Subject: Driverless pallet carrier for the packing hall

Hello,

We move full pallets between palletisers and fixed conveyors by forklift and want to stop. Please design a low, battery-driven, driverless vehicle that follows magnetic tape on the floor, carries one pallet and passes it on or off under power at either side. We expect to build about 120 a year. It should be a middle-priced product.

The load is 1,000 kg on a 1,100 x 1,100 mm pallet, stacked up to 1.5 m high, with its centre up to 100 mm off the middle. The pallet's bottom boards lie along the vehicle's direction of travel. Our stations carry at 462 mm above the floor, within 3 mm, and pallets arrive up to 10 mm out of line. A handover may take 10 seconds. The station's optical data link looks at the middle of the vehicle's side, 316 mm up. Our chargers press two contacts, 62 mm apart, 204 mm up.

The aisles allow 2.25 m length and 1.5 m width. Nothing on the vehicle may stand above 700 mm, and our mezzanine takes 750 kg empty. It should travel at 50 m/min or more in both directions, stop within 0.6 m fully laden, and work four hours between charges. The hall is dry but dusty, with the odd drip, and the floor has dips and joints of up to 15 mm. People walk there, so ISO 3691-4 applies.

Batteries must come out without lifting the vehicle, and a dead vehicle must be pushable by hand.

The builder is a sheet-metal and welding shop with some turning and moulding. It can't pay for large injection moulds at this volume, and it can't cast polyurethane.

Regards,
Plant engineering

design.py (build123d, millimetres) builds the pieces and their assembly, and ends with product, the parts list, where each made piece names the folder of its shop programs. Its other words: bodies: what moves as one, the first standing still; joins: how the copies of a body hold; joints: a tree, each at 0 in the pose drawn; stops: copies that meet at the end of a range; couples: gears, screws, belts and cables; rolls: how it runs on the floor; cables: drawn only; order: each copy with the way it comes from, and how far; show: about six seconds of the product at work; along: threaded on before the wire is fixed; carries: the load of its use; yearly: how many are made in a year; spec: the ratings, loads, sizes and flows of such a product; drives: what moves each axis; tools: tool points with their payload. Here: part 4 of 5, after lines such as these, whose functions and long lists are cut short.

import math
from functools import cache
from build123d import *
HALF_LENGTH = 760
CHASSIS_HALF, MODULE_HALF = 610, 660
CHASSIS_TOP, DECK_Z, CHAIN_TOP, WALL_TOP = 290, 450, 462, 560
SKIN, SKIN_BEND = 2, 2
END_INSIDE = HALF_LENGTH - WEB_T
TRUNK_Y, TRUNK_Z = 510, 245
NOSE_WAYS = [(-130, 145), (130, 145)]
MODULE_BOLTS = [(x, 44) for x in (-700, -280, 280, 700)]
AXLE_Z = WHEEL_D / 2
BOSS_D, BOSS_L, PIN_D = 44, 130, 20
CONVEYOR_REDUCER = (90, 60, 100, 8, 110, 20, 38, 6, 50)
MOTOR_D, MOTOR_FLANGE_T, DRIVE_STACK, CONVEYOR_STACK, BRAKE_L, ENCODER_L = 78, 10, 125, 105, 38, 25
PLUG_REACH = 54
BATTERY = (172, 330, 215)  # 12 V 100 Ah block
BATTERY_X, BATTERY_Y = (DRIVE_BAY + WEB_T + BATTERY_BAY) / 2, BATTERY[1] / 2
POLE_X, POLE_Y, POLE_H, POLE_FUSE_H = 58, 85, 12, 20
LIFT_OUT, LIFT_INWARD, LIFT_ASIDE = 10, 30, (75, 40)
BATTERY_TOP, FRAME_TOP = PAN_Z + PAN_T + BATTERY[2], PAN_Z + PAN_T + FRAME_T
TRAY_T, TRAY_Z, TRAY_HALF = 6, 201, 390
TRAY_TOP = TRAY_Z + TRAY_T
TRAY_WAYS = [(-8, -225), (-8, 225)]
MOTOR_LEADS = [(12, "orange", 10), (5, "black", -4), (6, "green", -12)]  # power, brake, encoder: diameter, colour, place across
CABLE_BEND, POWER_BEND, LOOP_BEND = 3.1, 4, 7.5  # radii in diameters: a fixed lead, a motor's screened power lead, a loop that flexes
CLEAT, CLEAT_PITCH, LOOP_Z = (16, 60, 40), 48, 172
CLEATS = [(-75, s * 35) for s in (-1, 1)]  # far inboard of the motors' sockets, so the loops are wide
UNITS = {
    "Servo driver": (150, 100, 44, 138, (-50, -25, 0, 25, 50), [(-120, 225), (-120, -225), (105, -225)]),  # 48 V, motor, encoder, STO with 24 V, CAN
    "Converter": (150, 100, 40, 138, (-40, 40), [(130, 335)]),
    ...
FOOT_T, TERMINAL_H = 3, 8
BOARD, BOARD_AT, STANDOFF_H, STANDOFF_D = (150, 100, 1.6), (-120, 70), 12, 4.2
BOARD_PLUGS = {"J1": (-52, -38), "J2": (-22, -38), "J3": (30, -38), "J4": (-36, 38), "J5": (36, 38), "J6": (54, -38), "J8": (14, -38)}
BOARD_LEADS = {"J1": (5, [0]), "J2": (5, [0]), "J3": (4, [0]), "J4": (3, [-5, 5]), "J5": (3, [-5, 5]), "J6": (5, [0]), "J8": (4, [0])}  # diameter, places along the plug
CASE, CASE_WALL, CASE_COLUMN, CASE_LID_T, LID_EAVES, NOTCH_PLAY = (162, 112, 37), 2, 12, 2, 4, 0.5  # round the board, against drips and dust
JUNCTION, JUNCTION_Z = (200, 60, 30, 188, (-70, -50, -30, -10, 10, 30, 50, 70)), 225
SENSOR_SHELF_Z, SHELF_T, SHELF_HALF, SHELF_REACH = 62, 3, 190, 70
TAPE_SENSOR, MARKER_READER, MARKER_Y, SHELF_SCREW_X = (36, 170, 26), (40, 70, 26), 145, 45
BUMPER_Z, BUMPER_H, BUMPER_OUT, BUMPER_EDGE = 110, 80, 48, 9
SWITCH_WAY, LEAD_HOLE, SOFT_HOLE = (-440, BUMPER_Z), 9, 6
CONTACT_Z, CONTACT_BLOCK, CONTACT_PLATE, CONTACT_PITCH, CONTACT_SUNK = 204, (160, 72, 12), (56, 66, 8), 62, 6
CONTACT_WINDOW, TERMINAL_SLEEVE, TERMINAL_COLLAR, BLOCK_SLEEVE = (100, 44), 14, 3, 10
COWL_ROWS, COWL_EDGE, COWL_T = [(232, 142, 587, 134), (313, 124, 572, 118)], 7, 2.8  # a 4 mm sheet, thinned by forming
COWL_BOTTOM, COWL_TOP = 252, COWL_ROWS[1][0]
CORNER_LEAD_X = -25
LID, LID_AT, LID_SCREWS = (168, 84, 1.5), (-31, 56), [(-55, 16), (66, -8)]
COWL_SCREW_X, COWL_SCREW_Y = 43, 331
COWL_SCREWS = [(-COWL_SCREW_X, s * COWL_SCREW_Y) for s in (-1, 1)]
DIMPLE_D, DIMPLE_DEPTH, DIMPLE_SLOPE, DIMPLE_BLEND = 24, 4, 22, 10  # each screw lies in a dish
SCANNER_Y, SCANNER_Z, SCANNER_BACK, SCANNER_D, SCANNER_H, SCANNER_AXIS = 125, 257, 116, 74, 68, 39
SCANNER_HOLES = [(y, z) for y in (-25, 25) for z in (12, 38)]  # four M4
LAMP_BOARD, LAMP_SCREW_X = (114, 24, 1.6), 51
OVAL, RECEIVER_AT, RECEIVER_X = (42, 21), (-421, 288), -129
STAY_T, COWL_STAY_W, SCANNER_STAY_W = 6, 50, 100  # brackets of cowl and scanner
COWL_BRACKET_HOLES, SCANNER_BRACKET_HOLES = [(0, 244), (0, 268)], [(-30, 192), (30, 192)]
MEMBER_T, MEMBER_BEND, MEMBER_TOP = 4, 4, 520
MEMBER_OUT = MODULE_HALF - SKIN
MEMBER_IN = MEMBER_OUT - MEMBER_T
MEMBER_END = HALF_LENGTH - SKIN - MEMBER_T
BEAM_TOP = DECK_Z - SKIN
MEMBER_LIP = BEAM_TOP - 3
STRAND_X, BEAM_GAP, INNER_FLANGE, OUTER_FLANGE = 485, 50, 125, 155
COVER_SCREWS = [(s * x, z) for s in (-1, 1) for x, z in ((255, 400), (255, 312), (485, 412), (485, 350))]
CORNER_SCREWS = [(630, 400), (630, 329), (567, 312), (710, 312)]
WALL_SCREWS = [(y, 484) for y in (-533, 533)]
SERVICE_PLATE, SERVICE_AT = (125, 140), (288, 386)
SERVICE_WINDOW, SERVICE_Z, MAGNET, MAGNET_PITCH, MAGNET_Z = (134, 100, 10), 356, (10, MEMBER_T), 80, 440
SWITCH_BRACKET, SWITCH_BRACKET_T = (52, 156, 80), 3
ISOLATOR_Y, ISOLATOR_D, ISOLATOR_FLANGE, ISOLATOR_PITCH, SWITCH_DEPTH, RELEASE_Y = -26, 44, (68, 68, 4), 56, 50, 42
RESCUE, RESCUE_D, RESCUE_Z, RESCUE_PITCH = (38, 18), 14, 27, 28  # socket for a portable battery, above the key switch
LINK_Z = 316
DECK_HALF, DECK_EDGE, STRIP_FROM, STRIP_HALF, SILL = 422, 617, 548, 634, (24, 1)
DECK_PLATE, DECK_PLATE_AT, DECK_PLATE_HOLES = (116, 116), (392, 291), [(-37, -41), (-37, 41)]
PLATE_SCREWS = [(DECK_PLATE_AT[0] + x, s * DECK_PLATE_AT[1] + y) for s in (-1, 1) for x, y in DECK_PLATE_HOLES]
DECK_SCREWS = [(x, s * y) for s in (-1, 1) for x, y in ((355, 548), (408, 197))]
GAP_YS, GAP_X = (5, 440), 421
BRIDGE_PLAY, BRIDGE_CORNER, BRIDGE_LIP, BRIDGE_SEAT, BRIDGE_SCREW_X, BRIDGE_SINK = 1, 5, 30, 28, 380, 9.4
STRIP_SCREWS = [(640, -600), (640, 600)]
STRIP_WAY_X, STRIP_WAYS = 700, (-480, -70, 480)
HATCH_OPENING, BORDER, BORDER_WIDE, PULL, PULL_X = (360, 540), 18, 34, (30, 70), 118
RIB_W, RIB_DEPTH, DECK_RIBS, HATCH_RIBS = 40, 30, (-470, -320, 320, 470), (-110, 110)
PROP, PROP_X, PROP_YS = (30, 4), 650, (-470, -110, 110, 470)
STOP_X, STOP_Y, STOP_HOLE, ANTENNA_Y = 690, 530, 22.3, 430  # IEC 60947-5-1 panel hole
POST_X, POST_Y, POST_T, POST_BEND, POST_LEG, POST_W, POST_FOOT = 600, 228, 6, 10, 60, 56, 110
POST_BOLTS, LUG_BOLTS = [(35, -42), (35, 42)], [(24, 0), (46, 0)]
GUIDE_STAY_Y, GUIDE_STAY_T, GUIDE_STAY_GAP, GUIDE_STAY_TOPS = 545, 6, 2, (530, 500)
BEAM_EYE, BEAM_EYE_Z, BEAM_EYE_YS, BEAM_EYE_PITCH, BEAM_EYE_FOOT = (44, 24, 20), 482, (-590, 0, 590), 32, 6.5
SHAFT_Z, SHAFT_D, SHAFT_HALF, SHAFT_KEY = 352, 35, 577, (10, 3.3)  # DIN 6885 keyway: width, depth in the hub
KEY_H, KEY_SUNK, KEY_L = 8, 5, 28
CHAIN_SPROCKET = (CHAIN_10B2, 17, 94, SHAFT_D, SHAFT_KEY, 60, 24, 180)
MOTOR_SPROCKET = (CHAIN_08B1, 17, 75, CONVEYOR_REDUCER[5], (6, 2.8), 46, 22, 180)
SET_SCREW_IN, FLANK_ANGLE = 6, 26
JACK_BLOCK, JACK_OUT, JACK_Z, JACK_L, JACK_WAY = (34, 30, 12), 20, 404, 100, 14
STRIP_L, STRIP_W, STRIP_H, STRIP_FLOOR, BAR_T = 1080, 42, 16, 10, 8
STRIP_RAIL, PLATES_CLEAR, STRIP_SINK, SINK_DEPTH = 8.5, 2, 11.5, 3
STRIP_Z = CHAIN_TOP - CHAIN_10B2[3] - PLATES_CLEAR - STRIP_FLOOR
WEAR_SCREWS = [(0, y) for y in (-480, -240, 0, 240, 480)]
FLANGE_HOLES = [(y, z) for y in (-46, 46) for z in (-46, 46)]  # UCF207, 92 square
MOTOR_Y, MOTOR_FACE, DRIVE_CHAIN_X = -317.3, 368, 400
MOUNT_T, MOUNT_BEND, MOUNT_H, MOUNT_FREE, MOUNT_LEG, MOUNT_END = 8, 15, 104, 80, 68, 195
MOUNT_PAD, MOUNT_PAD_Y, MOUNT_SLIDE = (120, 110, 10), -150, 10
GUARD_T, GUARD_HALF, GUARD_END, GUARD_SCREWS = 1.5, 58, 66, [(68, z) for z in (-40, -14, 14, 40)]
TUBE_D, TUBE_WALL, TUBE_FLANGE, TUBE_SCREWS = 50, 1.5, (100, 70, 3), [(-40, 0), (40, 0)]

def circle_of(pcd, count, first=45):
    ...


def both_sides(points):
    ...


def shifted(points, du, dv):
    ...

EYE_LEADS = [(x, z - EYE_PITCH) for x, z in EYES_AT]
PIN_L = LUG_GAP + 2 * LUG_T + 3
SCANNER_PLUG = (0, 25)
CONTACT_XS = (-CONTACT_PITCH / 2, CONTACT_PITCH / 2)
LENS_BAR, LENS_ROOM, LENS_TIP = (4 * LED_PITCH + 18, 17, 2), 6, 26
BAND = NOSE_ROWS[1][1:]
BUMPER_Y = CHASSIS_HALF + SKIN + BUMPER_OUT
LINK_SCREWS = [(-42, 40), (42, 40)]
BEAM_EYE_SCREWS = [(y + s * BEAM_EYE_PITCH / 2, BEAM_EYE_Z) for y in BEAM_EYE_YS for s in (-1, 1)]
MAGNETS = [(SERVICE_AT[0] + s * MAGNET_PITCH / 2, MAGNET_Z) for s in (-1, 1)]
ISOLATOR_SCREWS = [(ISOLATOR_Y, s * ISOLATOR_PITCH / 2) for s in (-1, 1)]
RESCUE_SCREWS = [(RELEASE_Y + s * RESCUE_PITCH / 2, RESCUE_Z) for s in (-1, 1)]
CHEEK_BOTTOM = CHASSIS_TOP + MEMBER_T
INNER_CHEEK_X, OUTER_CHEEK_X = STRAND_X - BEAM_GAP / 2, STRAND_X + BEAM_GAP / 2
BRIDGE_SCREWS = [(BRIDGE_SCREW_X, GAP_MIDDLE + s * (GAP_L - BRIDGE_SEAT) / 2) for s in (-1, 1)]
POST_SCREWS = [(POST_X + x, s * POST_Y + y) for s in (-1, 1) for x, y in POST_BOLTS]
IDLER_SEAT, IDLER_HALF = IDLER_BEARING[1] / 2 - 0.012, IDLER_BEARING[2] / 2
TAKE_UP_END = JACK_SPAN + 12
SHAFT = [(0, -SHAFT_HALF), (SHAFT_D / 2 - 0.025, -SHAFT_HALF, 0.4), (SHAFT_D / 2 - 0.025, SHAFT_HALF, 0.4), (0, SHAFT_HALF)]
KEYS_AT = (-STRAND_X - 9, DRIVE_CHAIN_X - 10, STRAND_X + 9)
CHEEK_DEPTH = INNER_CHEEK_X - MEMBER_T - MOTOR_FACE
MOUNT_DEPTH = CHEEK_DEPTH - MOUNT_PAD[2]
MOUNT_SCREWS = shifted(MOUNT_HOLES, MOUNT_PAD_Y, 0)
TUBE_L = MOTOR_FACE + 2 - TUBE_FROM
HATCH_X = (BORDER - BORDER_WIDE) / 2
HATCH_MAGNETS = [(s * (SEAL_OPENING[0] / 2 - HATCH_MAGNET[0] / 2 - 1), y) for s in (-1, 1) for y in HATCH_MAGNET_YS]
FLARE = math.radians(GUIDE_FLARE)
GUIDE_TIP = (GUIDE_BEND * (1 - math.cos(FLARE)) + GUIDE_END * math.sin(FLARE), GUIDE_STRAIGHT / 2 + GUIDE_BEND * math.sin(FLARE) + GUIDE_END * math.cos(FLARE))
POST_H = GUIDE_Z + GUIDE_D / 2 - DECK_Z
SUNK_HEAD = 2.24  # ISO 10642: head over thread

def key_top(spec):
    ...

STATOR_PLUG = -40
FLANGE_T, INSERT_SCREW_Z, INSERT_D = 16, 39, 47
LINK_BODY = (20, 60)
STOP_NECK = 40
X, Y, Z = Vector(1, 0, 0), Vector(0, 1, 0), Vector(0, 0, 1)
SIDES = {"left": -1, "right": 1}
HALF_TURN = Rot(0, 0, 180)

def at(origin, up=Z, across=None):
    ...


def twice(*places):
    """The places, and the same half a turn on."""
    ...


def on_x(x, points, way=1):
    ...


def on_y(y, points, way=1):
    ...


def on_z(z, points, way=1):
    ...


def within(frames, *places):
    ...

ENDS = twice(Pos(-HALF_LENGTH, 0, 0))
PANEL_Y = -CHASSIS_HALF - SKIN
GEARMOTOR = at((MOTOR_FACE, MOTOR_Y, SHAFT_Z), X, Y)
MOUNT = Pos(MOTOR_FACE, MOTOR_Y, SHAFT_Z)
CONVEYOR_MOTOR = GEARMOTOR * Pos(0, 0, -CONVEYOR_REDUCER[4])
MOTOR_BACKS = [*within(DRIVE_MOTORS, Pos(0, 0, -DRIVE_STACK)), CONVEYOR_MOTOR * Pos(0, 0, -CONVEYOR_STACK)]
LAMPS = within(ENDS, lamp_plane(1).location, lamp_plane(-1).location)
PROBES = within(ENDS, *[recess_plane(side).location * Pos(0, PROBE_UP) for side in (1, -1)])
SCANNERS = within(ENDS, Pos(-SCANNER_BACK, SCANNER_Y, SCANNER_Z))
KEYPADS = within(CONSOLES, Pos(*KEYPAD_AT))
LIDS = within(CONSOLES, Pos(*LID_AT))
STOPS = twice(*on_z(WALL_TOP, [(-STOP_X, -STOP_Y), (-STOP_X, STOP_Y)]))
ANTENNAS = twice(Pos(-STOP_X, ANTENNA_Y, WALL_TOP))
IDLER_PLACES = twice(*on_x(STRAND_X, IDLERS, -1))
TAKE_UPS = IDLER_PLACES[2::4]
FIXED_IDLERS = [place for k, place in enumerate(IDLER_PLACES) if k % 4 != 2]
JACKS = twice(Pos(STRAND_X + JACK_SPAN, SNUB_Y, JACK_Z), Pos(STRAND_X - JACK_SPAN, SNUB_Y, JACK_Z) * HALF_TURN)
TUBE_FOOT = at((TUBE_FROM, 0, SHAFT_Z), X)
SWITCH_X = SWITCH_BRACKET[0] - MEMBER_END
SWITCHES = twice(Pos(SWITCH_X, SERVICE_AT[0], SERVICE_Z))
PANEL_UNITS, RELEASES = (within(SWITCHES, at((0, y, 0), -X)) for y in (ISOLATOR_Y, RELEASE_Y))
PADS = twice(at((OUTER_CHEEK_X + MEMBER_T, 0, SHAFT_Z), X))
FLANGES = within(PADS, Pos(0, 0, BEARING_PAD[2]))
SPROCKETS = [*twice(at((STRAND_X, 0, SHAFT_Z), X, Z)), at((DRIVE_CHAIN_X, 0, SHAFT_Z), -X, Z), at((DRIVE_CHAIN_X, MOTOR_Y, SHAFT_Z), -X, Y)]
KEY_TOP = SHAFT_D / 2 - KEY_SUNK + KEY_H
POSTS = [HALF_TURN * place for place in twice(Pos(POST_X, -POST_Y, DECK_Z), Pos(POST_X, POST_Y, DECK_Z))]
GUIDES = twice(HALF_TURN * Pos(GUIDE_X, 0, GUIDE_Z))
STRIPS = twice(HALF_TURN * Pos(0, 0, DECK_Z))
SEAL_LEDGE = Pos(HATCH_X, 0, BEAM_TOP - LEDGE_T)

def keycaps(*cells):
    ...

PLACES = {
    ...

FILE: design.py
    "Scanner bracket": within(ENDS, Pos(0, SCANNER_Y, 0)),
    "Scanner": SCANNERS,
    "Scanner window": SCANNERS,
    "Scanner screw": within(SCANNERS, *on_x(STAY_T, SCANNER_HOLES)),
    "Cowl bracket": within(ENDS, *[Pos(0, s * COWL_SCREW_Y, 0) for s in (-1, 1)]),
    "End screw": within(ENDS, *on_x(-STAY_T, both_sides(shifted(COWL_BRACKET_HOLES, COWL_SCREW_Y, 0)) + shifted(SCANNER_BRACKET_HOLES, SCANNER_Y, 0), -1)),
    "Cowl": ENDS,
    "Cowl screw": within(ENDS, *on_z(COWL_TOP - DIMPLE_DEPTH, COWL_SCREWS)),
    "Left lamp housing": ENDS,
    "Right lamp housing": ENDS,
    "Lamp lens": within(LAMPS, Pos(0, 0, LENS_ROOM)),
    "Lamp board": within(LAMPS, Pos(0, 0, -LAMP_BOARD[2])),
    "Lamp screw": within(LAMPS, *on_z(-LAMP_BOARD[2], both_sides([(LAMP_SCREW_X, 0)]), -1)),
    "Receiver": within(ENDS, at((RECEIVER_X, *RECEIVER_AT), -X)),
    "Pendant socket": LIDS,
    "Lid nut": within(LIDS, *on_z(-COWL_T, LID_SCREWS)),
    "Console lid": LIDS,
    "Lid screw": within(LIDS, Pos(*LID_SCREWS[0], LID[2])),
    "Lid knob": within(LIDS, Pos(*LID_SCREWS[1], LID[2])),
    "Keypad": KEYPADS,
    "Start key": keycaps((-1, 0)),
    "Pause key": keycaps((-1, 1)),
    "Ready key": keycaps((1, 1)),
    "Reset key": keycaps((1, 0)),
    "Jog key": keycaps((-1, -1), (1, -1)),
    "Side member": twice(Pos(0, -MEMBER_OUT, 0)),
    "End member": twice(Pos(-MEMBER_END - MEMBER_T, 0, 0)),
    "Switch bracket": SWITCHES,
    "Isolator": PANEL_UNITS[:1],
    "Charge socket": PANEL_UNITS[1:],
    "Rescue socket": within(SWITCHES, at((0, RELEASE_Y, RESCUE_Z), -X)),
    "Switch screw": within(SWITCHES, *on_x(-ISOLATOR_FLANGE[2], ISOLATOR_SCREWS + RESCUE_SCREWS, -1)),
    "Release switch": RELEASES,
    "Release nut": within(RELEASES, at((0, 0, -SWITCH_BRACKET_T), -Z)),
    "Magnet": twice(*on_x(-MEMBER_END - MEMBER_T, MAGNETS)),
    "Guide stay": twice(Pos(0, -GUIDE_STAY_Y, 0), Pos(0, GUIDE_STAY_Y, 0)),
    "Inner cheek": twice(Pos(INNER_CHEEK_X, 0, 0) * HALF_TURN),
    "Bridge ledge": twice(Pos(BRIDGE_SCREW_X, GAP_YS[0], BEAM_TOP - MEMBER_T), Pos(BRIDGE_SCREW_X, GAP_YS[1], BEAM_TOP - MEMBER_T) * HALF_TURN),
    "Deck bridge": twice(Location()),
    "Bridge screw": twice(*on_z(BEAM_TOP - (BRIDGE_SINK - SUNK_HEAD * 4) / 2, BRIDGE_SCREWS)),
    "Outer cheek": twice(Pos(OUTER_CHEEK_X, 0, 0)),
    "Chain bar": twice(Pos(STRAND_X, 0, STRIP_Z)),
    "Bearing pad": PADS,
    "Mount pad": [GEARMOTOR * Pos(MOUNT_PAD_Y, 0, CHEEK_DEPTH)],
    "Nip guard": twice(*[Pos(s * STRAND_X, MEMBER_IN, MEMBER_LIP) for s in (-1, 1)]),
    "Post nut": twice(*on_z(BEAM_TOP - MEMBER_T, POST_SCREWS, -1)),
    "Jack block": JACKS,
    "Jack nut": within(JACKS, at((0, 0, 0), -Z)),
    "Jack screw": within(JACKS, Pos(0, 0, JACK_BLOCK[2])),
    "Module bolt": twice(*on_z(CHEEK_BOTTOM, shifted(MODULE_BOLTS, 0, -CHASSIS_HALF))),
    "Wear strip": twice(Pos(STRAND_X, 0, STRIP_Z)),
    "Strip screw": twice(*on_z(STRIP_Z + STRIP_FLOOR - SINK_DEPTH - (STRIP_SINK - SUNK_HEAD * 5) / 2, shifted(WEAR_SCREWS, STRAND_X, 0))),
    "Idler": IDLER_PLACES,
    "Idler bearing inner": within(IDLER_PLACES, Pos(0, 0, -IDLER_HALF)),
    "Idler bearing outer": within(IDLER_PLACES, Pos(0, 0, -IDLER_HALF)),
    "Idler circlip": within(IDLER_PLACES, at((0, 0, IDLER_HALF), -Z)),
    "Idler pin": FIXED_IDLERS,
    "Tension pin": TAKE_UPS,
    "Idler spacer": IDLER_PLACES,
    "Idler screw": within(FIXED_IDLERS, Pos(0, 0, BEAM_GAP / 2 + MEMBER_T)),
    "Conveyor shaft": [at((0, 0, SHAFT_Z), X, Z)],
    "Key": [Pos(x, 0, SHAFT_Z + KEY_TOP - KEY_H) for x in KEYS_AT],
    "Chain sprocket": SPROCKETS[:2],
    "Shaft sprocket": SPROCKETS[2:3],
    "Motor sprocket": SPROCKETS[3:],
    "Sprocket set screw": [*within(SPROCKETS[:3], at((KEY_TOP + 10, 0, CHAIN_SPROCKET[6] - SET_SCREW_IN), X)),
                           SPROCKETS[3] * at((key_top(CONVEYOR_REDUCER) + 10, 0, MOTOR_SPROCKET[6] - SET_SCREW_IN), X)],
    "Flange housing": FLANGES,
    "Flange insert": FLANGES,
    "Insert set screw": within(FLANGES, at((SHAFT[1][0] + 6, 0, INSERT_SCREW_Z), X)),
    "Flange screw": within(FLANGES, *on_z(FLANGE_T, FLANGE_HOLES)),
    "Conveyor chain": twice(at((STRAND_X, 0, 0), X)),
    "Drive chain": [at((DRIVE_CHAIN_X, 0, 0), X)],
    "Motor mount": [MOUNT],
    "Mount screw": within([MOUNT], *on_x(MOUNT_DEPTH - MOUNT_T, MOUNT_SCREWS, -1)),
    "Conveyor reducer case": [GEARMOTOR],
    "Conveyor reducer output": [GEARMOTOR],
    "Conveyor reducer input": [GEARMOTOR],
    "Reducer screw": within([GEARMOTOR], *on_z(MOUNT_T, circle_of(CONVEYOR_REDUCER[2], 4))),
    "Conveyor motor stator": [CONVEYOR_MOTOR],
    "Conveyor motor rotor": [CONVEYOR_MOTOR],
    "Conveyor motor brake": MOTOR_BACKS[2:],
    "Conveyor motor encoder": within(MOTOR_BACKS[2:], Pos(0, 0, -BRAKE_L)),
    "Lower guard": [MOUNT],
    "Upper guard": [MOUNT],
    "Guard screw": within([MOUNT], *on_x(-GUARD_T, GUARD_SCREWS, -1)),
    "Shaft guard": [TUBE_FOOT * Pos(0, 0, TUBE_L / 2)],
    "Guard flange": [TUBE_FOOT],
    "Tube screw": within([TUBE_FOOT], *on_z(TUBE_FLANGE[2], TUBE_SCREWS)),
    "Optical link": twice(Pos(0, -MODULE_HALF, CHEEK_BOTTOM)),
    "Link screw": twice(*on_z(CHEEK_BOTTOM + FOOT_T, shifted(LINK_SCREWS, 0, -MEMBER_OUT))),
    "Beam eye": twice(*on_x(-MEMBER_END, [(y, BEAM_EYE_Z) for y in BEAM_EYE_YS])),
    "Beam eye screw": twice(*on_x(BEAM_EYE_FOOT - MEMBER_END, BEAM_EYE_SCREWS)),
    "Deck": [Pos(0, 0, DECK_Z)],
    "Deck rib": on_z(BEAM_TOP, [(0, y) for y in DECK_RIBS]),
    "Hatch rib": on_z(BEAM_TOP, [(HATCH_X, y) for y in HATCH_RIBS]),
    "Hatch ledge": [Pos(0, 0, BEAM_TOP)],
    "Seal ledge": [SEAL_LEDGE],
    "Hatch seal": [SEAL_LEDGE],
    "Hatch magnet": within([SEAL_LEDGE], *on_z(0, HATCH_MAGNETS)),
    "Hatch border": [Pos(0, 0, DECK_Z)],
    "Hatch": [Pos(0, 0, DECK_Z)],
    "Hatch pull": [Pos(PULL_X, 0, DECK_Z)],
    "Sill": twice(Pos(0, SILL[0] / 2 - DECK_EDGE, DECK_Z)),
    "Deck strip": STRIPS,
    "Deck grommet": within(STRIPS, *on_z(-SKIN, [(STRIP_WAY_X, y) for y in STRIP_WAYS])),
    "Deck plate": twice(*on_z(DECK_Z, [(DECK_PLATE_AT[0], s * DECK_PLATE_AT[1]) for s in (-1, 1)])),
    "Deck screw": on_z(DECK_Z, both_sides(DECK_SCREWS + STRIP_SCREWS)) + on_z(DECK_Z + SKIN, both_sides(PLATE_SCREWS)),
    "Guide post": POSTS,
    "Post bolt": within(POSTS, *on_z(POST_T, POST_BOLTS)),
    "Guide": GUIDES,
    "Guide plug": within(GUIDES, *[at((GUIDE_TIP[0], s * GUIDE_TIP[1], 0), Vector(math.sin(FLARE), s * math.cos(FLARE)), Z) for s in (-1, 1)]),
    "Guide lug": within(POSTS, Pos(0, 0, POST_H)),
    "Lug bolt": within(POSTS, *on_z(POST_H + POST_T, LUG_BOLTS)),
    "End wall": ENDS,
    "Service plate": within(ENDS, at((0, *SERVICE_AT), X)),
    "Wall prop": twice(*on_z(DECK_Z, [(-PROP_X, y) for y in PROP_YS])),
    "Corner plate": twice(*[Pos(0, s * (MODULE_HALF - SKIN / 2), 0) * HALF_TURN for s in (-1, 1)]),
    "Stop button": STOPS,
    "Stop mushroom": STOPS,
    "Stop nut": within(STOPS, at((0, 0, -SKIN), -Z)),
    "Antenna": ANTENNAS,
    "Antenna nut": within(ANTENNAS, at((0, 0, -SKIN), -Z)),
    "Side cover": twice(Pos(0, -MODULE_HALF, 0)),
    "Cover screw": twice(*on_y(-MODULE_HALF, COVER_SCREWS + both_sides(CORNER_SCREWS), -1), *on_x(-HALF_LENGTH, WALL_SCREWS, -1)),
}


def placed(name, piece):
    return [place * piece for place in PLACES[name]]


def copies(name, k=0, n=1):
    """Names of the copies of a piece, or of the k-th of n equal shares of them."""
    each = len(PLACES[name]) // n
    return [f"{name}-{i + 1}" for i in range(k * each, (k + 1) * each)]


def place_of(copy):
    name, _, number = copy.rpartition("-")
    return PLACES[name][int(number) - 1]


# ================================================================ cables
def lead(d, colour, *corners, ends_on="chassis", bend=CABLE_BEND):
    """A cable by its corners, each rounded; where it ends on an arm, the last two make its loop."""
    corners = [Vector(c) for c in corners]
    ways = [(b - a).normalized() for a, b in zip(corners, corners[1:])]
    bends = [bend] * (len(corners) - 2)
    if ends_on != "chassis":
        bends[-2:] = LOOP_BEND, LOOP_BEND
    points = [(corners[0], ways[0])]
    for corner, a, b, diameters in zip(corners[1:], ways, ways[1:], bends):
        reach = diameters * d * math.tan(math.radians(a.get_angle(b)) / 2)
        points += [(corner - a * reach, a), (corner + b * reach, b)]
    points.append((corners[-1], ways[-1]))
    bodies = ["chassis"] * (len(points) - 2) + [ends_on] * 2
    return {"d": d, "finish": f"{colour} rubber", "through": [[body, [round(v, 2) for v in p], [round(v, 3) for v in way]] for body, (p, way) in zip(bodies, points)]}


def raised(point, z):
    return (point[0], point[1], z)


def jumper(d, colour, a, b, z):
    return lead(d, colour, a, raised(a, z), raised(b, z), b)


def terminal(name, number, k, dy=0):
    unit = UNITS[name]
    x, y = unit[5][number - 1]
    return (x + unit[4][k], y + dy, TRAY_TOP + unit[2] + TERMINAL_H)


def from_board(name, k, colour, corners):
    """A lead from a plug of the board, out through its notch under the lid of the case, and up to the level of the corners that follow."""
    d, offsets = BOARD_LEADS[name]
    x, y = BOARD_AT[0] + BOARD_PLUGS[name][0] + offsets[k], BOARD_AT[1] + BOARD_PLUGS[name][1]
    notch, outside = TRAY_TOP + CASE[2] - (d + NOTCH_PLAY) / 2, BOARD_AT[1] + math.copysign(CASE[1] / 2 + 20, BOARD_PLUGS[name][1])
    return lead(d, colour, (x, y, TRAY_Z + STANDOFF_H + BOARD[2]), (x, y, notch), (x, outside, notch), (x, outside, corners[0][2]), *corners)


def board_jumper(name, colour, end, z):
    return from_board(name, 0, colour, [raised(end, z), end])


def pole(bay, y, rise=0):
    return (bay * (BATTERY_X - POLE_X), bay * y, BATTERY_TOP + POLE_H + rise)


def at_end(end, corners):
    """Corners laid out for the end at -X, turned to either end."""
    return [(-end * x, -end * y, z) for x, y, z in corners]


TRUNK_LANES = [(-6, -8), (6, -8), (0, 4), (-11, 5), (11, 5), (0, 13)]  # six cables side by side in a grommet


def trunk(lane, side, z_in, z_out):
    """From the edge of the tray, through the grommets of two bulkheads, and up again in the caster bay at -X."""
    x_in, x_out = -60 - 20 * lane, 16 * lane - 600
    y, z = side * (TRUNK_Y + TRUNK_LANES[lane][0]), TRUNK_Z + TRUNK_LANES[lane][1]
    return [(x_in, side * TRAY_HALF, z_in), (x_in, y, z_in), (x_in, y, z), (x_out, y, z), (x_out, y, z_out)]


def from_tray(d, colour, start, corners):
    return lead(d, colour, start, raised(start, corners[0][2]), *corners)


PANEL_TERMINALS = {0: (10, 0), 1: (-10, 0), 5: (0, 13)}  # by lane: the two poles and the socket's pilot


def to_panel_unit(end, lane, d, colour, start, z):
    """A lead of the isolator or the charge socket."""
    y, level = shifted([PANEL_TERMINALS[lane]], SERVICE_AT[0] + ISOLATOR_Y, SERVICE_Z)[0]
    run = trunk(lane, 1, z, level)
    return from_tray(d, colour, start, at_end(end, run + [(run[-1][0], y, level), (SWITCH_X + SWITCH_DEPTH, y, level)]))


def power_cables():
    near, far = BATTERY_Y - POLE_Y, BATTERY_Y + POLE_Y
    plug = lambda number, pack_side, dy: terminal("Battery plug", number, pack_side if number == 1 else 1 - pack_side, dy if number == 1 else -dy)
    plus, minus, fused = 9, -9, lambda dy: terminal("Fuse holder", 1, 1, dy)
    cables = []
    for number, bay in ((1, 1), (2, -1)):
        cables += [jumper(9, "black", pole(bay, -near), pole(bay, near), 304),
                   jumper(9, "red", pole(bay, far, POLE_FUSE_H), plug(number, 1, plus), 326),
                   jumper(9, "black", pole(bay, -far), plug(number, 1, minus), 304),
                   jumper(3, "white", (bay * 320, bay * near * 2, BATTERY_TOP), terminal("Battery monitor", 1, 1, 6 * bay), 314)]
    cables += [jumper(9, "black", plug(1, 0, plus), plug(2, 0, minus), 272),
               jumper(9, "black", plug(1, 0, minus), terminal("Battery monitor", 1, 0), 274),
               jumper(9, "black", terminal("Battery monitor", 1, 2), terminal("Minus bar", 1, 2), 274),
               to_panel_unit(-1, 0, 9, "red", plug(2, 0, plus), 300),
               to_panel_unit(-1, 1, 9, "red", terminal("Fuse holder", 1, 0), 306),
               jumper(9, "red", fused(0), terminal("Contactor", 1, 0), 316),
               jumper(9, "red", terminal("Contactor", 1, 1), terminal("Contactor", 2, 1), 302),
               jumper(9, "red", terminal("Contactor", 2, 0), terminal("Driver fuses", 1, 4), 310),
               jumper(4, "red", terminal("Contactor", 2, 0, 12), terminal("Precharge unit", 1, 0), 286),
               jumper(4, "red", terminal("Contactor", 2, 1, 12), terminal("Precharge unit", 1, 1), 286),
               jumper(5, "red", fused(9), terminal("Control fuse", 1, 1), 266),
               jumper(5, "red", terminal("Control fuse", 1, 0), terminal("Converter", 1, 0, -9), 304),
               jumper(3, "red", terminal("Control fuse", 1, 0, 8), terminal("Battery monitor", 1, 1, -14), 262),
               jumper(5, "black", terminal("Minus bar", 1, 0, 6), terminal("Converter", 1, 0, 9), 324),
               jumper(4, "red", plug(1, 0, 15), terminal("Control fuse", 2, 1), 284),
               jumper(4, "red", terminal("Control fuse", 2, 0), terminal("Brake relay", 1, 0, 12), 314),
               jumper(4, "black", terminal("Minus bar", 1, 0, -6), terminal("Brake relay", 1, 1, 12), 314),
               jumper(7, "red", plug(2, 0, 16), terminal("Charge fuse", 1, 0), 272),
               to_panel_unit(1, 0, 7, "red", terminal("Charge fuse", 1, 1), 304),
               to_panel_unit(1, 1, 7, "black", terminal("Minus bar", 1, 2, -8), 310)]
    loads = [("Servo driver", 1), ("Servo driver", 2), ("Servo driver", 3), ("Brake chopper", 1)]
    for k, (load, (z_plus, z_minus)) in enumerate(zip(loads, ((284, 278), (280, 278), (278, 278), (308, 342)))):
        cables += [jumper(6, "red", terminal("Driver fuses", 1, k), terminal(*load, 0, -9), z_plus), jumper(6, "black", terminal("Minus bar", 1, 1, 9 - 6 * k), terminal(*load, 0, 9), z_minus)]
    for side, number, (z_fuse, z_plus, z_minus) in ((-1, 3, (304, 296, 264)), (1, 4, (298, 296, 330))):
        cables.append(jumper(7, "red", terminal("Contactor", number, 1), fused(4 * side), z_fuse))
        # Seen from the charger, plus is the left plate on either side.
        for x, colour, end, z in zip(CONTACT_XS, ("red", "black"), (terminal("Contactor", number, 0), terminal("Minus bar", 1, 0, 2 * side)), (z_plus, z_minus)):
            run = [(x, -TRAY_HALF, z), (x, -490, z), (x, -575, CONTACT_Z), (x, PANEL_Y + TERMINAL_COLLAR + 6, CONTACT_Z)]
            cables.append(from_tray(7, colour, end, at_end(side, run)))
    return cables


def motor_cables():
    """Power, brake and encoder; at the drive units each hangs in a loop that takes up the swing of the arm."""
    cables = []
    for k, (back, stack, levels) in enumerate(zip(MOTOR_BACKS, (DRIVE_STACK, DRIVE_STACK, CONVEYOR_STACK), ((346, 276, 350), (346, 298, 350), (344, 384, 298)))):
        sockets, driver = (stack + STATOR_PLUG, -BRAKE_L / 2, -BRAKE_L - ENCODER_L / 2), (2, 1, 3)[k]
        starts = (terminal("Servo driver", driver, 1, 10), terminal("Brake relay", 1, 3, (0, 12, -12)[k]), terminal("Servo driver", driver, 2, -10))
        for i, ((d, colour, across), start, z) in enumerate(zip(MOTOR_LEADS, starts, levels)):
            socket = tuple((back * Pos(PLUG_REACH, 0, sockets[i])).position)
            bend = POWER_BEND if i == 0 else CABLE_BEND
            if k < 2:
                way = (TRAY_WAYS[k][0] - across, TRAY_WAYS[k][1])
                y, loop = (PLACES["Cable clamp"][k] * Pos(0, across)).position.Y, CLEATS[k][0] - CLEAT[0] / 2 - LOOP_BEND * d
                run = [(*way, z), (*way, LOOP_Z), (way[0], y, LOOP_Z), (loop, y, LOOP_Z), (loop, socket[1], AXLE_Z), socket]
                cables.append(lead(d, colour, start, raised(start, z), *run, ends_on=f"{list(SIDES)[k]} arm", bend=bend))
            elif i == 0:
                cables.append(lead(d, colour, start, raised(start, z), (socket[0], -130, SHAFT_Z), socket, bend=bend))
            else:
                cables.append(from_tray(d, colour, start, [(socket[0], -180, z), (socket[0], -180, SHAFT_Z), socket]))
    return cables


def junction(k, dz=0):
    return (JUNCTION[2] + TERMINAL_H - END_INSIDE, JUNCTION[4][k], JUNCTION_Z + dz)


def end_cables():
    """Corners of the leads from the front junction box to the sensors, lamps and buttons of that end."""
    def from_box(k, dz, x):
        return [junction(k, dz), (x, *junction(k, dz)[1:])]

    def into_nose(k, dz, side, du, dv, out):
        y, z = NOSE_WAYS[side > 0][0] + du, NOSE_WAYS[0][1] + dv
        return [*from_box(k, dz, -680 + dz), (-680 + dz, y, z), (-HALF_LENGTH - out, y, z)]

    def into_wall(k, dz, y, du, dv):
        x = -STRIP_WAY_X + du
        return [*from_box(k, dz, -680 - dz), (-680 - dz, JUNCTION[4][k], 300), (x, y + dv, 300), (x, y + dv, BEAM_EYE_Z)]

    def behind(place, depth, lead_in=40):
        return [tuple((place * Pos(0, 0, -depth - gap)).position) for gap in (lead_in, 0)]

    plug_x, plug_z = 16 - HALF_LENGTH - SCANNER_BACK, SCANNER_Z + SCANNER_PLUG[1]
    shelf_x, shelf_z = SHELF_SCREW_X - END_INSIDE, SENSOR_SHELF_Z + 14
    switch_way = trunk(4, -1, 0, 320)[:2:-1]
    runs = [into_nose(5, -12, 1, 0, 9, 45) + [(-805, 190, 154), (-805, 190, plug_z), (-805, SCANNER_Y, plug_z), (plug_x, SCANNER_Y, plug_z)],
            into_nose(4, -12, 1, -9, 0, 90) + [(-850, 0, BUMPER_Z), (-HALF_LENGTH - BAND[0], 0, BUMPER_Z)],
            into_nose(2, -12, -1, -9, 0, 30) + behind(KEYPADS[0], 14),
            into_nose(3, -12, -1, 9, 0, 30) + behind(LIDS[0], 26),
            into_nose(2, 0, -1, 0, 0, 75) + [(-835, -130, 220), (-835, RECEIVER_AT[0], 220), *behind(PLACES["Receiver"][0], 30, 24)],
            from_box(3, 0, -640) + [(-640, 0, 130), (shelf_x, 0, 130), (shelf_x, 0, shelf_z)],
            from_box(4, 0, -630) + [(-630, MARKER_Y, 110), (shelf_x, MARKER_Y, 110), (shelf_x, MARKER_Y, shelf_z)],
            from_box(0, -12, -620) + [(-620, -140, 320), *switch_way, (SWITCH_WAY[0], *switch_way[1][1:]), (SWITCH_WAY[0], -584, 190), (SWITCH_WAY[0], -584, BUMPER_Z), (SWITCH_WAY[0], -BUMPER_Y, BUMPER_Z)],
            into_wall(4, 12, -STRIP_WAYS[1], -8, 0) + [(-738, 35, BEAM_EYE_Z), (-738, 11, BEAM_EYE_Z)]]
    for i, (side, k) in enumerate(((1, 6), (-1, 1))):
        lamp, probe = behind(LAMPS[i], LAMP_BOARD[2], 50), behind(PROBES[i], 22, 60)
        eye, corner = (BEAM_EYE[2] / 2 - MEMBER_END, side * BEAM_EYE_YS[2]), CORNER_LEAD_X - HALF_LENGTH
        runs += [into_nose(k, -12, side, 9 * side, -9 * (side < 0), 36) + [(-796, side * 139, 190), raised(lamp[0], 190), *lamp],
                 into_nose(k, 0, side, 0, -9, 80) + [(-840, side * 130, probe[0][2]), *probe],
                 into_wall(k, 12, side * STRIP_WAYS[2], 8, 0) + [(-STOP_X, side * STOP_Y, BEAM_EYE_Z), (-STOP_X, side * STOP_Y, WALL_TOP - STOP_NECK)],
                 into_wall(k - side, 12, side * STRIP_WAYS[2], -8, 6 * side)[:-1] + [(-STRIP_WAY_X - 8, side * (STRIP_WAYS[2] + 6), 540), (*eye, 540), (*eye, BEAM_EYE_Z + BEAM_EYE[1] / 2)],
                 into_nose(k + side, -4, side, 9 * side, 9, 60) + [(-820, side * 139, 180), (-820, side * 500, 180), (corner, side * 575, 180), (corner, side * 575, BUMPER_Z), (corner, side * BUMPER_Y, BUMPER_Z)]]
    return runs

def control_cables():
    supply, safety = lambda dy: terminal("Converter", 1, 1, dy), lambda k, dy=0: terminal("Safety controller", 1, k, dy)
    bus = lambda driver, dy: terminal("Servo driver", driver, 4, dy)
    cables = [jumper(5, "grey", supply(-15), safety(0), 292),
              board_jumper("J1", "grey", supply(-9), 292),
              jumper(5, "grey", supply(-3), terminal("Brake relay", 1, 1, -6), 318),
              jumper(5, "grey", supply(3), terminal("Link module", 1, 1, -9), 294),
              board_jumper("J2", "purple", safety(3, 14), 298),
              board_jumper("J6", "purple", terminal("Radio", 1, 0), 318),
              jumper(5, "purple", safety(3, -14), bus(2, 14), 292),
              jumper(5, "purple", bus(2, -14), bus(3, 14), 334),
              jumper(5, "purple", bus(3, -14), terminal("Link module", 1, 1, 9), 276),
              jumper(5, "purple", terminal("Link module", 1, 1), bus(1, -14), 284),
              jumper(5, "purple", bus(1, 14), terminal("Battery monitor", 1, 1, 14), 276),
              board_jumper("J3", "grey", terminal("Contactor", 3, 1, 15), 304),
              board_jumper("J8", "grey", terminal("Contactor", 4, 1, -15), 288),
              to_panel_unit(1, 5, 4, "yellow", safety(0, -12), 288),
              jumper(5, "yellow", safety(1), terminal("Brake relay", 1, 2), 292),
              jumper(5, "yellow", safety(2, 12), terminal("Servo driver", 1, 3), 304),
              jumper(5, "yellow", safety(2, -12), terminal("Servo driver", 2, 3), 298),
              jumper(5, "yellow", safety(2), terminal("Servo driver", 3, 3), 292),
              jumper(5, "yellow", safety(4, -9), terminal("Contactor", 1, 0, -15), 292),
              jumper(5, "yellow", safety(4, 9), terminal("Contactor", 2, 0, -15), 292)]
    for end, (z_signal, z_supply, z_release, z_aerial, z_link, *z_eyes) in ((-1, (308, 320, 318, 276, 272, 308, 284)), (1, (326, 300, 318, 300, 286, 314, 262))):
        cables += [lead(4, "grey", *at_end(end, run)) for run in end_cables()]
        # Signals run along the left rail, 24 V along the right one.
        for rail, colour, start, z in ((-1, "purple", safety(3, 5 * end), z_signal), (1, "grey", supply(12 + 4 * end), z_supply)):
            run, box = trunk(2, -end * rail, z, 310), junction(0 if rail == end else -1, 6)
            cables.append(from_tray(8, colour, start, at_end(end, run + [(run[-1][0], box[1], 310), (run[-1][0], *box[1:]), box])))
        run, key = trunk(3, 1, z_release, SERVICE_Z - 30), (SWITCH_X + 30, SERVICE_AT[0] + RELEASE_Y)
        cables.append(from_tray(5, "grey", terminal("Brake relay", 1, 0, -6 + 6 * end), at_end(end, run + [(run[-1][0], key[1], run[-1][2]), (*key, run[-1][2]), (*key, SERVICE_Z - 11)])))
        back = SWITCH_X + STOP_NECK  # from the rescue socket to the key switch below it
        cables.append(lead(4, "grey", *at_end(end, [(x, key[1], z) for x, z in ((back, SERVICE_Z + RESCUE_Z), (back + 16, SERVICE_Z + RESCUE_Z), (back + 16, SERVICE_Z), (back, SERVICE_Z))])))
        way = (-STRIP_WAY_X, STRIP_WAYS[2] - 10)
        aerial = trunk(4, 1, z_aerial, 400) + [(*way, 400), (*way, 495), (-STOP_X, ANTENNA_Y, 495), (-STOP_X, ANTENNA_Y, WALL_TOP - 20)]
        cables.append(from_tray(4, "black", terminal("Radio", 1, 1, 9 * end), at_end(end, aerial)))
        link = [(0, -TRAY_HALF, z_link), (0, -480, LINK_Z), (0, LINK_BODY[1] + SKIN - MODULE_HALF, LINK_Z)]
        cables.append(from_tray(6, "grey", terminal("Link module", 1, 1 + end), at_end(end, link)))
        for k, ((x, z), level) in enumerate(zip(EYE_LEADS, z_eyes)):
            eye = [(x, -TRAY_HALF, level), (x, -485, level), (x, -485, z), (x, PANEL_Y, z)]
            cables.append(from_board("J5" if end < 0 else "J4", k, "grey", at_end(end, eye)))
    return cables


# ================================================================ order of assembly
def put(*names, of=(0, 1), way=Z, travel=40, **words):
    """Steps for a share of the copies; the way is in the piece's own frame. Several names are the parts of one unit."""
    steps = {}
    for unit in zip(*[copies(name, *of) for name in names]):
        come = tuple(round(v, 4) + 0.0 for v in (place_of(unit[0]) * Pos(way)).position - place_of(unit[0]).position)
        step = steps.setdefault(unit if len(names) > 1 or words else come, {"put": [], **(words or {"from": list(come), "travel": travel})})
        step["put"] += unit
    return list(steps.values())


def group(name, steps, way, travel):
    return [{"group": name, "steps": steps}, {"put": [f"@{name}"], "from": [round(v, 4) + 0.0 for v in way], "travel": travel}]


def from_below(screws, out, aside=0):
    """Steps for screws along X that are brought up from under the module."""
    ways = [(place_of(screw) * Pos(Z)).position.X - place_of(screw).position.X for screw in screws]
    return [{"put": [screw], "path": [[round(out * way), 0, 0], *([[0, aside, 0]] if aside else []), [0, 0, -140]]} for screw, way in zip(screws, ways)]


def parts_of(unit, *parts):
    return [f"{unit} {part}" for part in parts]


REDUCER_PARTS, MOTOR_PARTS = ("case", "output", "input"), ("stator", "rotor", "brake", "encoder")
CROSS_PLATES = ["Drive bulkhead", "Caster bulkhead", "Pivot bulkhead", "Arm bulkhead", "End plate"]
KEYS = ["Start key", "Pause key", "Ready key", "Reset key"]
SPRUNG = {"in_place": "opened"}  # a circlip is opened or squeezed with pliers and let into its groove


def caster_steps(k):
    return [*put("Caster plate", "Caster fork", "Caster wheel", of=(k, 4), way=-Z, travel=200), *put("Caster screw", of=(k, 4))]


def frame_steps():
    rail = lambda k: group(f"rail {k + 1}", put("Side rail", of=(k, 2)) + put("Module nut", of=(k, 2), path=[[0, 0, -5], [0, 60 - 120 * k, 0]]), Y * (2 * k - 1), 90)
    pivot = lambda k: [{"group": f"pivot {k + 1}", "steps": put("Pivot plate", of=(k, 2)) + put("Pivot lug", of=(k, 2), way=-Y)},
                       {"put": [f"@pivot {k + 1}"], "path": [[0, 90 - 180 * k, 0], [0, 0, 240]]}]
    return [*rail(0), *[{"put": copies(name), "from": [0, 1, 0], "travel": 90} for name in CROSS_PLATES],
            *rail(1), *pivot(0), *pivot(1), *[{"put": [pad], "path": [[0, -math.copysign(70, place_of(pad).position.Y), 0], [0, 0, 100]]} for pad in copies("Caster pad")],
            *put("Stop ledge", way=-Z), *put("Tab", way=X), *put("Jacking pad", way=-Z), *put("Lifting lug", way=-X), *put("Corner rib", way=-X),
            *put("Frame grommet", way=-Z, travel=20), *caster_steps(2), *caster_steps(3)]


def drive_steps(k, side):
    of, out = (k, 2), Y * SIDES[side]
    bearing = lambda i: put("Wheel bearing outer", "Wheel bearing inner", of=(2 * k + i, 4), way=-Z, travel=90)
    hub = [*put("Bearing housing", of=of), *bearing(1), *put("Housing spacer", of=of, way=-Z, travel=70), *put("Hub spacer", of=of, way=-Z, travel=70), *bearing(0),
           *put("Housing circlip", of=of, **SPRUNG),
           *put("Hub", of=of, travel=80), *put("Hub circlip", of=of, **SPRUNG)]
    wheel = [*put("Wheel core", of=of), *put("Tyre", of=of, in_place="poured")]  # the tyre is injected round the core in its mould
    unit = [*put("Swing arm", of=of), *put("Pivot boss", of=of, travel=BOSS_L), *put("Rocker pad", of=of, way=-Z), *put("Pivot bush", of=of), *put("Pivot seal", of=of), *put("Buffer", of=of),
            *put(*parts_of("Drive reducer", *REDUCER_PARTS), of=of, way=-Z, travel=70), *group(f"{side} hub", hub, out, 70), *put("Housing screw", of=of, travel=60),
            *put(*parts_of("Drive motor", *MOTOR_PARTS), of=of, way=-Z, travel=50), *put("Motor screw", of=(k, 3), travel=25), *put("Clamp screw", of=(k, 3), travel=60),
            *group(f"{side} wheel", wheel, out, 70), *put("Wheel screw", of=of)]
    return [*group(f"{side} drive", unit, -Z, 300), *put("Pivot pin", of=of, travel=PIN_L + 80), *put("Pivot set screw", of=of), *caster_steps(k)]


def electric_steps():
    shelf = lambda k: [*put("Sensor shelf", of=(k, 2)), *put("Tape sensor", of=(k, 2), way=-Z), *put("Marker reader", of=(k, 2), way=-Z), *put("Sensor screw", of=(k, 2))]
    tray = [*put("Control tray"), *put("Standoff", way=-Z), *put("Tray grommet"), *put("Cable clamp", way=-Z), *put("Cable clamp screw", travel=50)]
    return [*group("tray", tray, Z, 100), *put("Tray screw", travel=80), *[step for name in UNITS for step in put(name, travel=100)], *put("Unit screw", travel=80),
            *put("Control board", travel=80), *put("Board screw", travel=80), *put("Board case", travel=80), *put("Case lid", travel=80), *put("Case screw", travel=80),
            *[step for k in range(2) for step in group(f"floor sensors {k + 1}", shelf(k), -Z, 100)], *put("Shelf screw", travel=20), *put("Junction box", way=Y, travel=100), *put("Junction screw", travel=20)]


def clamp_steps(k):
    of = (k, 4)
    return [*group(f"battery clamp {k + 1}", put("Battery clamp", of=of) + put("Clamp pad", of=of, way=-Z), Z, 420), *put("Battery screw", of=of)]


def pan_steps(k):
    of = (k, 2)
    pan = [*put("Battery pan", of=of), *put("Pan nut", of=of), *put("Battery frame", of=of, travel=70), *put("Battery liner", of=of, travel=70), *clamp_steps(2 * k)]
    return [*group(f"battery pan {k + 1}", pan, -Z, 300), *put("Pan screw", of=of)]


def battery_steps(k):
    """Both batteries of a bay go down through the gap in the cheek's flange; the first is then pushed along to the far end."""
    of, hand = (k, 2), 1 - 2 * k
    way_out = [[0, 0, LIFT_OUT], [-hand * LIFT_INWARD, hand * LIFT_ASIDE[k], 0], [0, 0, DECK_Z]]
    far, near = copies("Battery", *of)
    return [{"put": [far], "path": [[0, hand * BATTERY[1], 0], *way_out]}, {"put": [near], "path": way_out}, *clamp_steps(2 * k + 1), *put("Pole fuse", of=of),
            *put("Deck bridge", of=of), *put("Bridge screw", of=of)]


def side_steps(k):
    of = (k, 2)
    contact = [*put("Contact block", of=of), *put("Contact plate", of=of), *put("Terminal sleeve", of=of, way=-Z), *put("Terminal screw", of=of), *put("Block sleeve", of=of)]
    return [*put("Side panel", of=of, way=-Y), *put("Panel screw", of=of), *put("Lead bush", of=of, travel=20), *put("Bumper carrier", of=of, way=-Y), *put("Carrier screw", of=of),
            *put("Side bumper", of=of, way=-Y), *put("Side switch", of=of, way=Y), *group(f"charging contact {k + 1}", contact, Y * (2 * k - 1), 30), *put("Block screw", of=of),
            *put("Charger eye", of=of), *put("Eye screw", of=of)]


def nose_steps(k):
    of, out = (k, 2), X * (2 * k - 1)
    scanner = [*put("Scanner bracket", of=of), *put("Scanner", "Scanner window", of=of, way=-X), *put("Scanner screw", of=of, travel=20)]
    nose = [*put("Nose", of=of), *put("Nose bracket", of=of, way=X, travel=240), *put("Obstacle sensor", of=of, travel=90), *put("Sensor nut", of=of),
            *put("Nose switch", of=of, way=-X, travel=60), *put("Corner bumper", of=of, way=Y - X, travel=60), *put("Corner switch", of=of, way=Y - X)]
    return [*group(f"scanner {k + 1}", scanner, out, 40), *put("Cowl bracket", of=of, way=-X), *put("End screw", of=of, travel=20), *group(f"nose {k + 1}", nose, out, 240), *put("Nose screw", of=of, travel=20)]


def cowl_steps(k):
    of, steps = (k, 2), put("Cowl", of=(k, 2))
    for i, hand in enumerate(("Left", "Right")):
        lamp = (2 * k + i, 4)
        steps += group(f"lamp {2 * k + i + 1}", [*put(f"{hand} lamp housing", of=of), *put("Lamp lens", of=lamp, way=-Z), *put("Lamp board", of=lamp, way=-Z), *put("Lamp screw", of=lamp)],
                       Plane(LAMPS[lamp[0]]).z_dir * -1, 45)
    keypad = put("Keypad", *KEYS, of=of)
    keypad[0]["put"] += copies("Jog key", *of)
    steps += [*put("Receiver", of=of), *put("Pendant socket", of=of, way=-Z), *keypad, *put("Lid nut", of=of, way=-Z),
              *put("Console lid", of=of), *put("Lid screw", of=of), *put("Lid knob", of=of)]
    return [*group(f"cowl {k + 1}", steps, Z, 90), *put("Cowl screw", of=of)]


def idler_steps(k):
    """The roller goes between the cheeks with 1.5 to spare, and its pin follows from outside."""
    of, (strand, i) = (k, 8), divmod(k, 4)
    y, on_top = IDLER_PLACES[k].position.Y, i < 2
    roller = [*put("Idler", of=of), *put("Idler bearing outer", "Idler bearing inner", of=of), *put("Idler circlip", of=of, **SPRUNG), *put("Idler spacer", of=of)]
    steps = group(f"idler {k + 1}", roller, Z if on_top else -Z, 130)
    if i == 2:
        return steps + put("Tension pin", of=(strand, 2), way=-Z, travel=2 * TAKE_UP_END)
    fixed = (3 * strand + min(i, 2), 6)
    return steps + put("Idler pin", of=fixed, way=-Z, travel=60) + from_below(copies("Idler screw", *fixed), 35, -0.2 * y * on_top)


def module_steps():
    frame = [*put("Side member", of=(0, 2)), *put("Inner cheek", travel=170), *put("Side member", of=(1, 2), way=-Y, travel=130), *put("Chain bar"), *put("Outer cheek", travel=170),
             *put("End member", way=-X), *put("Bearing pad"), *put("Mount pad", way=-Z), *put("Jack block", way=-Z, travel=130),
             *put("Bridge ledge", way=-Z), *put("Nip guard"), *put("Post nut"), *put("Guide stay", travel=90), *put("Switch bracket", way=X)]
    shaft = [*put("Conveyor shaft"), *put("Key", of=(1, 3)), *put("Shaft sprocket", way=-Z, travel=210),
             *group("shaft guard", put("Shaft guard") + put("Guard flange", way=-Z), -X, SHAFT_HALF + MOTOR_FACE + 10), *put("Key", of=(0, 3)), *put("Key", of=(2, 3)), *put("Chain sprocket", travel=120),
             *[step for k in range(3) for step in put("Sprocket set screw", of=(k, 4))], *put("Flange insert", "Flange housing", travel=60), *put("Insert set screw")]
    gearmotor = [*put("Motor mount"), *put(*parts_of("Conveyor reducer", *REDUCER_PARTS), way=-Z, travel=50), *put("Reducer screw", travel=25), *put("Motor sprocket", way=-Z), *put("Sprocket set screw", of=(3, 4)),
                 *put(*parts_of("Conveyor motor", *MOTOR_PARTS), way=-Z, travel=50), *put("Motor screw", of=(2, 3), travel=25), *put("Clamp screw", of=(2, 3), travel=60)]
    jack_nuts = [{"put": copies("Jack nut", k, 2), "path": [[0, 0, -15], [0, aside, 0], [0, 0, -130]]} for k, aside in enumerate((40, -40))]
    switches = [*put("Isolator", travel=120), *put("Charge socket", travel=120), *put("Rescue socket", travel=110), *put("Switch screw", travel=70), *put("Release switch", travel=110), *put("Release nut", travel=50), *put("Magnet", way=-Z)]
    return [*frame, *put("Wear strip"), *put("Strip screw"), *[step for k in range(len(IDLER_PLACES)) for step in idler_steps(k)],
            *group("shaft", shaft, -Z, 130), *from_below(copies("Flange screw"), 60), *put("Tube screw", travel=20), *group("gearmotor", gearmotor, -Z, 130), *put("Mount screw", travel=20),
            *put("Conveyor chain", in_place="threaded"), *put("Drive chain", in_place="threaded"), *jack_nuts, *put("Jack screw", travel=JACK_L + 40),
            *put("Upper guard", path=[[-90, 0, 0], [0, 0, 20], [-100, 0, 0]]), *put("Lower guard", way=-Z, travel=80), *put("Guard screw", travel=15),
            *put("Optical link", way=Y), *put("Link screw"), *put("Beam eye"), *put("Beam eye screw", travel=20), *switches]


def cover_steps():
    deck = [*put("Deck"), *put("Hatch ledge", way=-Z), *put("Seal ledge", way=-Z), *put("Deck rib", way=-Z), *put("Hatch border"), *put("Hatch seal"), *put("Hatch magnet")]
    strips = [{"put": [sheet], "path": [[inward, 0, 0], [0, 0, 100]]} for sheet, inward in zip(copies("Deck strip"), (28, -28))]
    steps = [*group("deck", deck, Z, 60), *strips, *put("Deck grommet", travel=12), *put("Deck plate"), *put("Deck screw"), *put("Sill"), *put("Guide post", travel=100), *put("Post bolt")]
    for k in range(2):
        of = (k, 2)
        wall = [*put("End wall", of=of), *put("Wall prop", of=of, way=-Z, travel=120),
                *put("Stop button", "Stop mushroom", of=of, travel=50), *put("Stop nut", of=of, travel=50), *put("Antenna", of=of), *put("Antenna nut", of=of)]
        steps += [*group(f"guide {k + 1}", put("Guide", of=of) + put("Guide lug", of=of) + put("Guide plug", of=of), Z, 40), *put("Lug bolt", of=of), *group(f"end wall {k + 1}", wall, Z, 280)]
    corners = [{"put": [plate], "from": [0, math.copysign(1, place_of(plate).position.Y), 0], "travel": 40} for plate in copies("Corner plate")]
    return [*steps, *corners, *put("Side cover", way=-Y, travel=60), *put("Cover screw"), *put("Service plate", way=-Z),
            *group("hatch", put("Hatch") + put("Hatch rib", way=-Z) + put("Hatch pull"), Z, 40)]


ORDER = [*frame_steps(), *drive_steps(0, "left"), *drive_steps(1, "right"), *electric_steps(), *pan_steps(0), *pan_steps(1), *side_steps(0), *side_steps(1), *nose_steps(0), *nose_steps(1),
         *group("transfer module", module_steps(), Z, 60), *put("Module bolt"), *battery_steps(0), *battery_steps(1), *cover_steps(), *cowl_steps(0), *cowl_steps(1)]


# ================================================================ joins, bodies and joints
def joined(how, many, few):
    """Each copy of the first piece to the copy of the second that its share belongs to."""
    return [[copy, other, how] for k, other in enumerate(copies(few)) for copy in copies(many, k, len(PLACES[few]))]


def crossed(how, names, other):
    return [[a, b, how] for name in names for a in copies(name) for b in copies(other)]


def each_to(how, name, hosts):
    """The copies of a piece, in equal shares, to a list of copies."""
    return [[copy, host, how] for k, host in enumerate(hosts) for copy in copies(name, k, len(hosts))]


BULKHEADS = [f"{name}-1" for name in CROSS_PLATES[:4]]
# Screws and set screws that have no lock nut go in with medium threadlocker
JOINS = [
    # MIG fillet welds of the two frames and the rockers
    *crossed("weld", CROSS_PLATES, "Side rail"), *joined("weld", "Caster pad", "Caster bulkhead"), *each_to("weld", "Caster pad", ["End plate-2"]),
    *joined("weld", "Pivot lug", "Pivot plate"), *joined("weld", "Pivot plate", "Side rail"),
    *crossed("weld", ["Pivot plate", "Pivot lug"], "Pivot bulkhead"), *crossed("weld", ["Pivot plate", "Pivot lug"], "Arm bulkhead"), *each_to("weld", "Stop ledge", ["Drive bulkhead-1", "End plate-1"] * 2),
    *each_to("weld", "Jacking pad", BULKHEADS[1::2]), *joined("weld", "Lifting lug", "End plate"), *joined("weld", "Corner rib", "End plate"),
    *joined("weld", "Pivot boss", "Swing arm"), *joined("weld", "Rocker pad", "Swing arm"), *each_to("weld", "Tab", BULKHEADS + [BULKHEADS[2], BULKHEADS[0]]),
    ["Mount pad-1", "Inner cheek-1", "weld"], *joined("weld", "Bridge ledge", "Inner cheek"), *each_to("weld", "Nip guard", copies("Side member")[::-1]),
    *crossed("weld", ["Inner cheek", "Outer cheek", "End member"], "Side member"), *joined("weld", "Chain bar", "Inner cheek"), *joined("weld", "Chain bar", "Outer cheek"),
    *joined("weld", "Bearing pad", "Outer cheek"), *each_to("weld", "Jack block", [f"{name} cheek-{k}" for k in (1, 2) for name in ("Outer", "Inner")]),
    *joined("weld", "Guide stay", "Outer cheek"), *each_to("weld", "Guide stay", copies("End member")[::-1]), *joined("weld", "Switch bracket", "End member"),
    # TIG on the walls, guides and shaft guard, spot welds under deck and hatch, projection welds on the nuts
    *joined("weld", "Wall prop", "End wall"), *joined("weld", "Guide lug", "Guide"), *joined("weld", "Guide plug", "Guide"), *joined("weld", "Guard flange", "Shaft guard"),
    *joined("weld", "Hatch ledge", "Deck"), *joined("weld", "Seal ledge", "Hatch ledge"), *joined("weld", "Deck rib", "Deck"), *joined("weld", "Hatch rib", "Hatch"),
    *joined("weld", "Module nut", "Side rail"), *joined("weld", "Pan nut", "Battery pan"), *joined("weld", "Post nut", "Outer cheek"),
    *joined("press", "Pivot bush", "Pivot boss"), *joined("press", "Wheel bearing inner", "Hub"), *joined("press", "Idler bearing outer", "Idler"), *joined("press", "Standoff", "Control tray"),
    *joined("press", "Lead bush", "Side rail"),
    *joined("snap", "Side bumper", "Bumper carrier"), *joined("overmould", "Tyre", "Wheel core"),
    *joined("clamp", "Drive reducer input", "Drive motor rotor"), *joined("clamp", "Conveyor reducer input", "Conveyor motor rotor"),
    *each_to("snap", "Frame grommet", [*BULKHEADS[:2], "End plate-1", *BULKHEADS[2:], "End plate-2"]), *joined("snap", "Tray grommet", "Control tray"), *joined("snap", "Deck grommet", "Deck strip"),
    *[join for name in ("Nose bracket", "Nose switch", "Corner bumper") for join in joined("glue", name, "Nose")],
    *[join for name in ("Left lamp housing", "Right lamp housing", "Receiver", "Pendant socket", "Keypad", "Lid nut") for join in joined("glue", name, "Cowl")],
    *[[f"Lamp lens-{2 * k - i}", f"{hand} lamp housing-{k}", "glue"] for k in (1, 2) for i, hand in enumerate(("Right", "Left"))],
    *joined("glue", "Side switch", "Side bumper"), *joined("glue", "Corner switch", "Corner bumper"), *joined("glue", "Magnet", "End member"), *joined("magnet", "Magnet", "Service plate"),
    *joined("glue", "Battery liner", "Battery frame"), *joined("glue", "Clamp pad", "Battery clamp"), *joined("glue", "Sill", "Deck"),
    # Border and pull are bedded in sealant, which also fills the seam between border and deck
    *joined("glue", "Hatch border", "Hatch ledge"), *joined("glue", "Hatch pull", "Hatch"),
    *joined("glue", "Hatch seal", "Seal ledge"), *joined("glue", "Hatch magnet", "Seal ledge"), *joined("magnet", "Hatch magnet", "Hatch"),
]


def share(k, n, *names):
    return [copy for name in names for copy in copies(name, k, n)]


def hinge(name, on, point, axis, **words):
    return {"name": name, "type": "hinge", "on": on, "moves": name, "at": list(point), "axis": list(axis), **words}


BODIES, JOINTS, COUPLES, DRIVES, END_STOPS = {"chassis": ["Side rail-1"]}, [], [], [], []
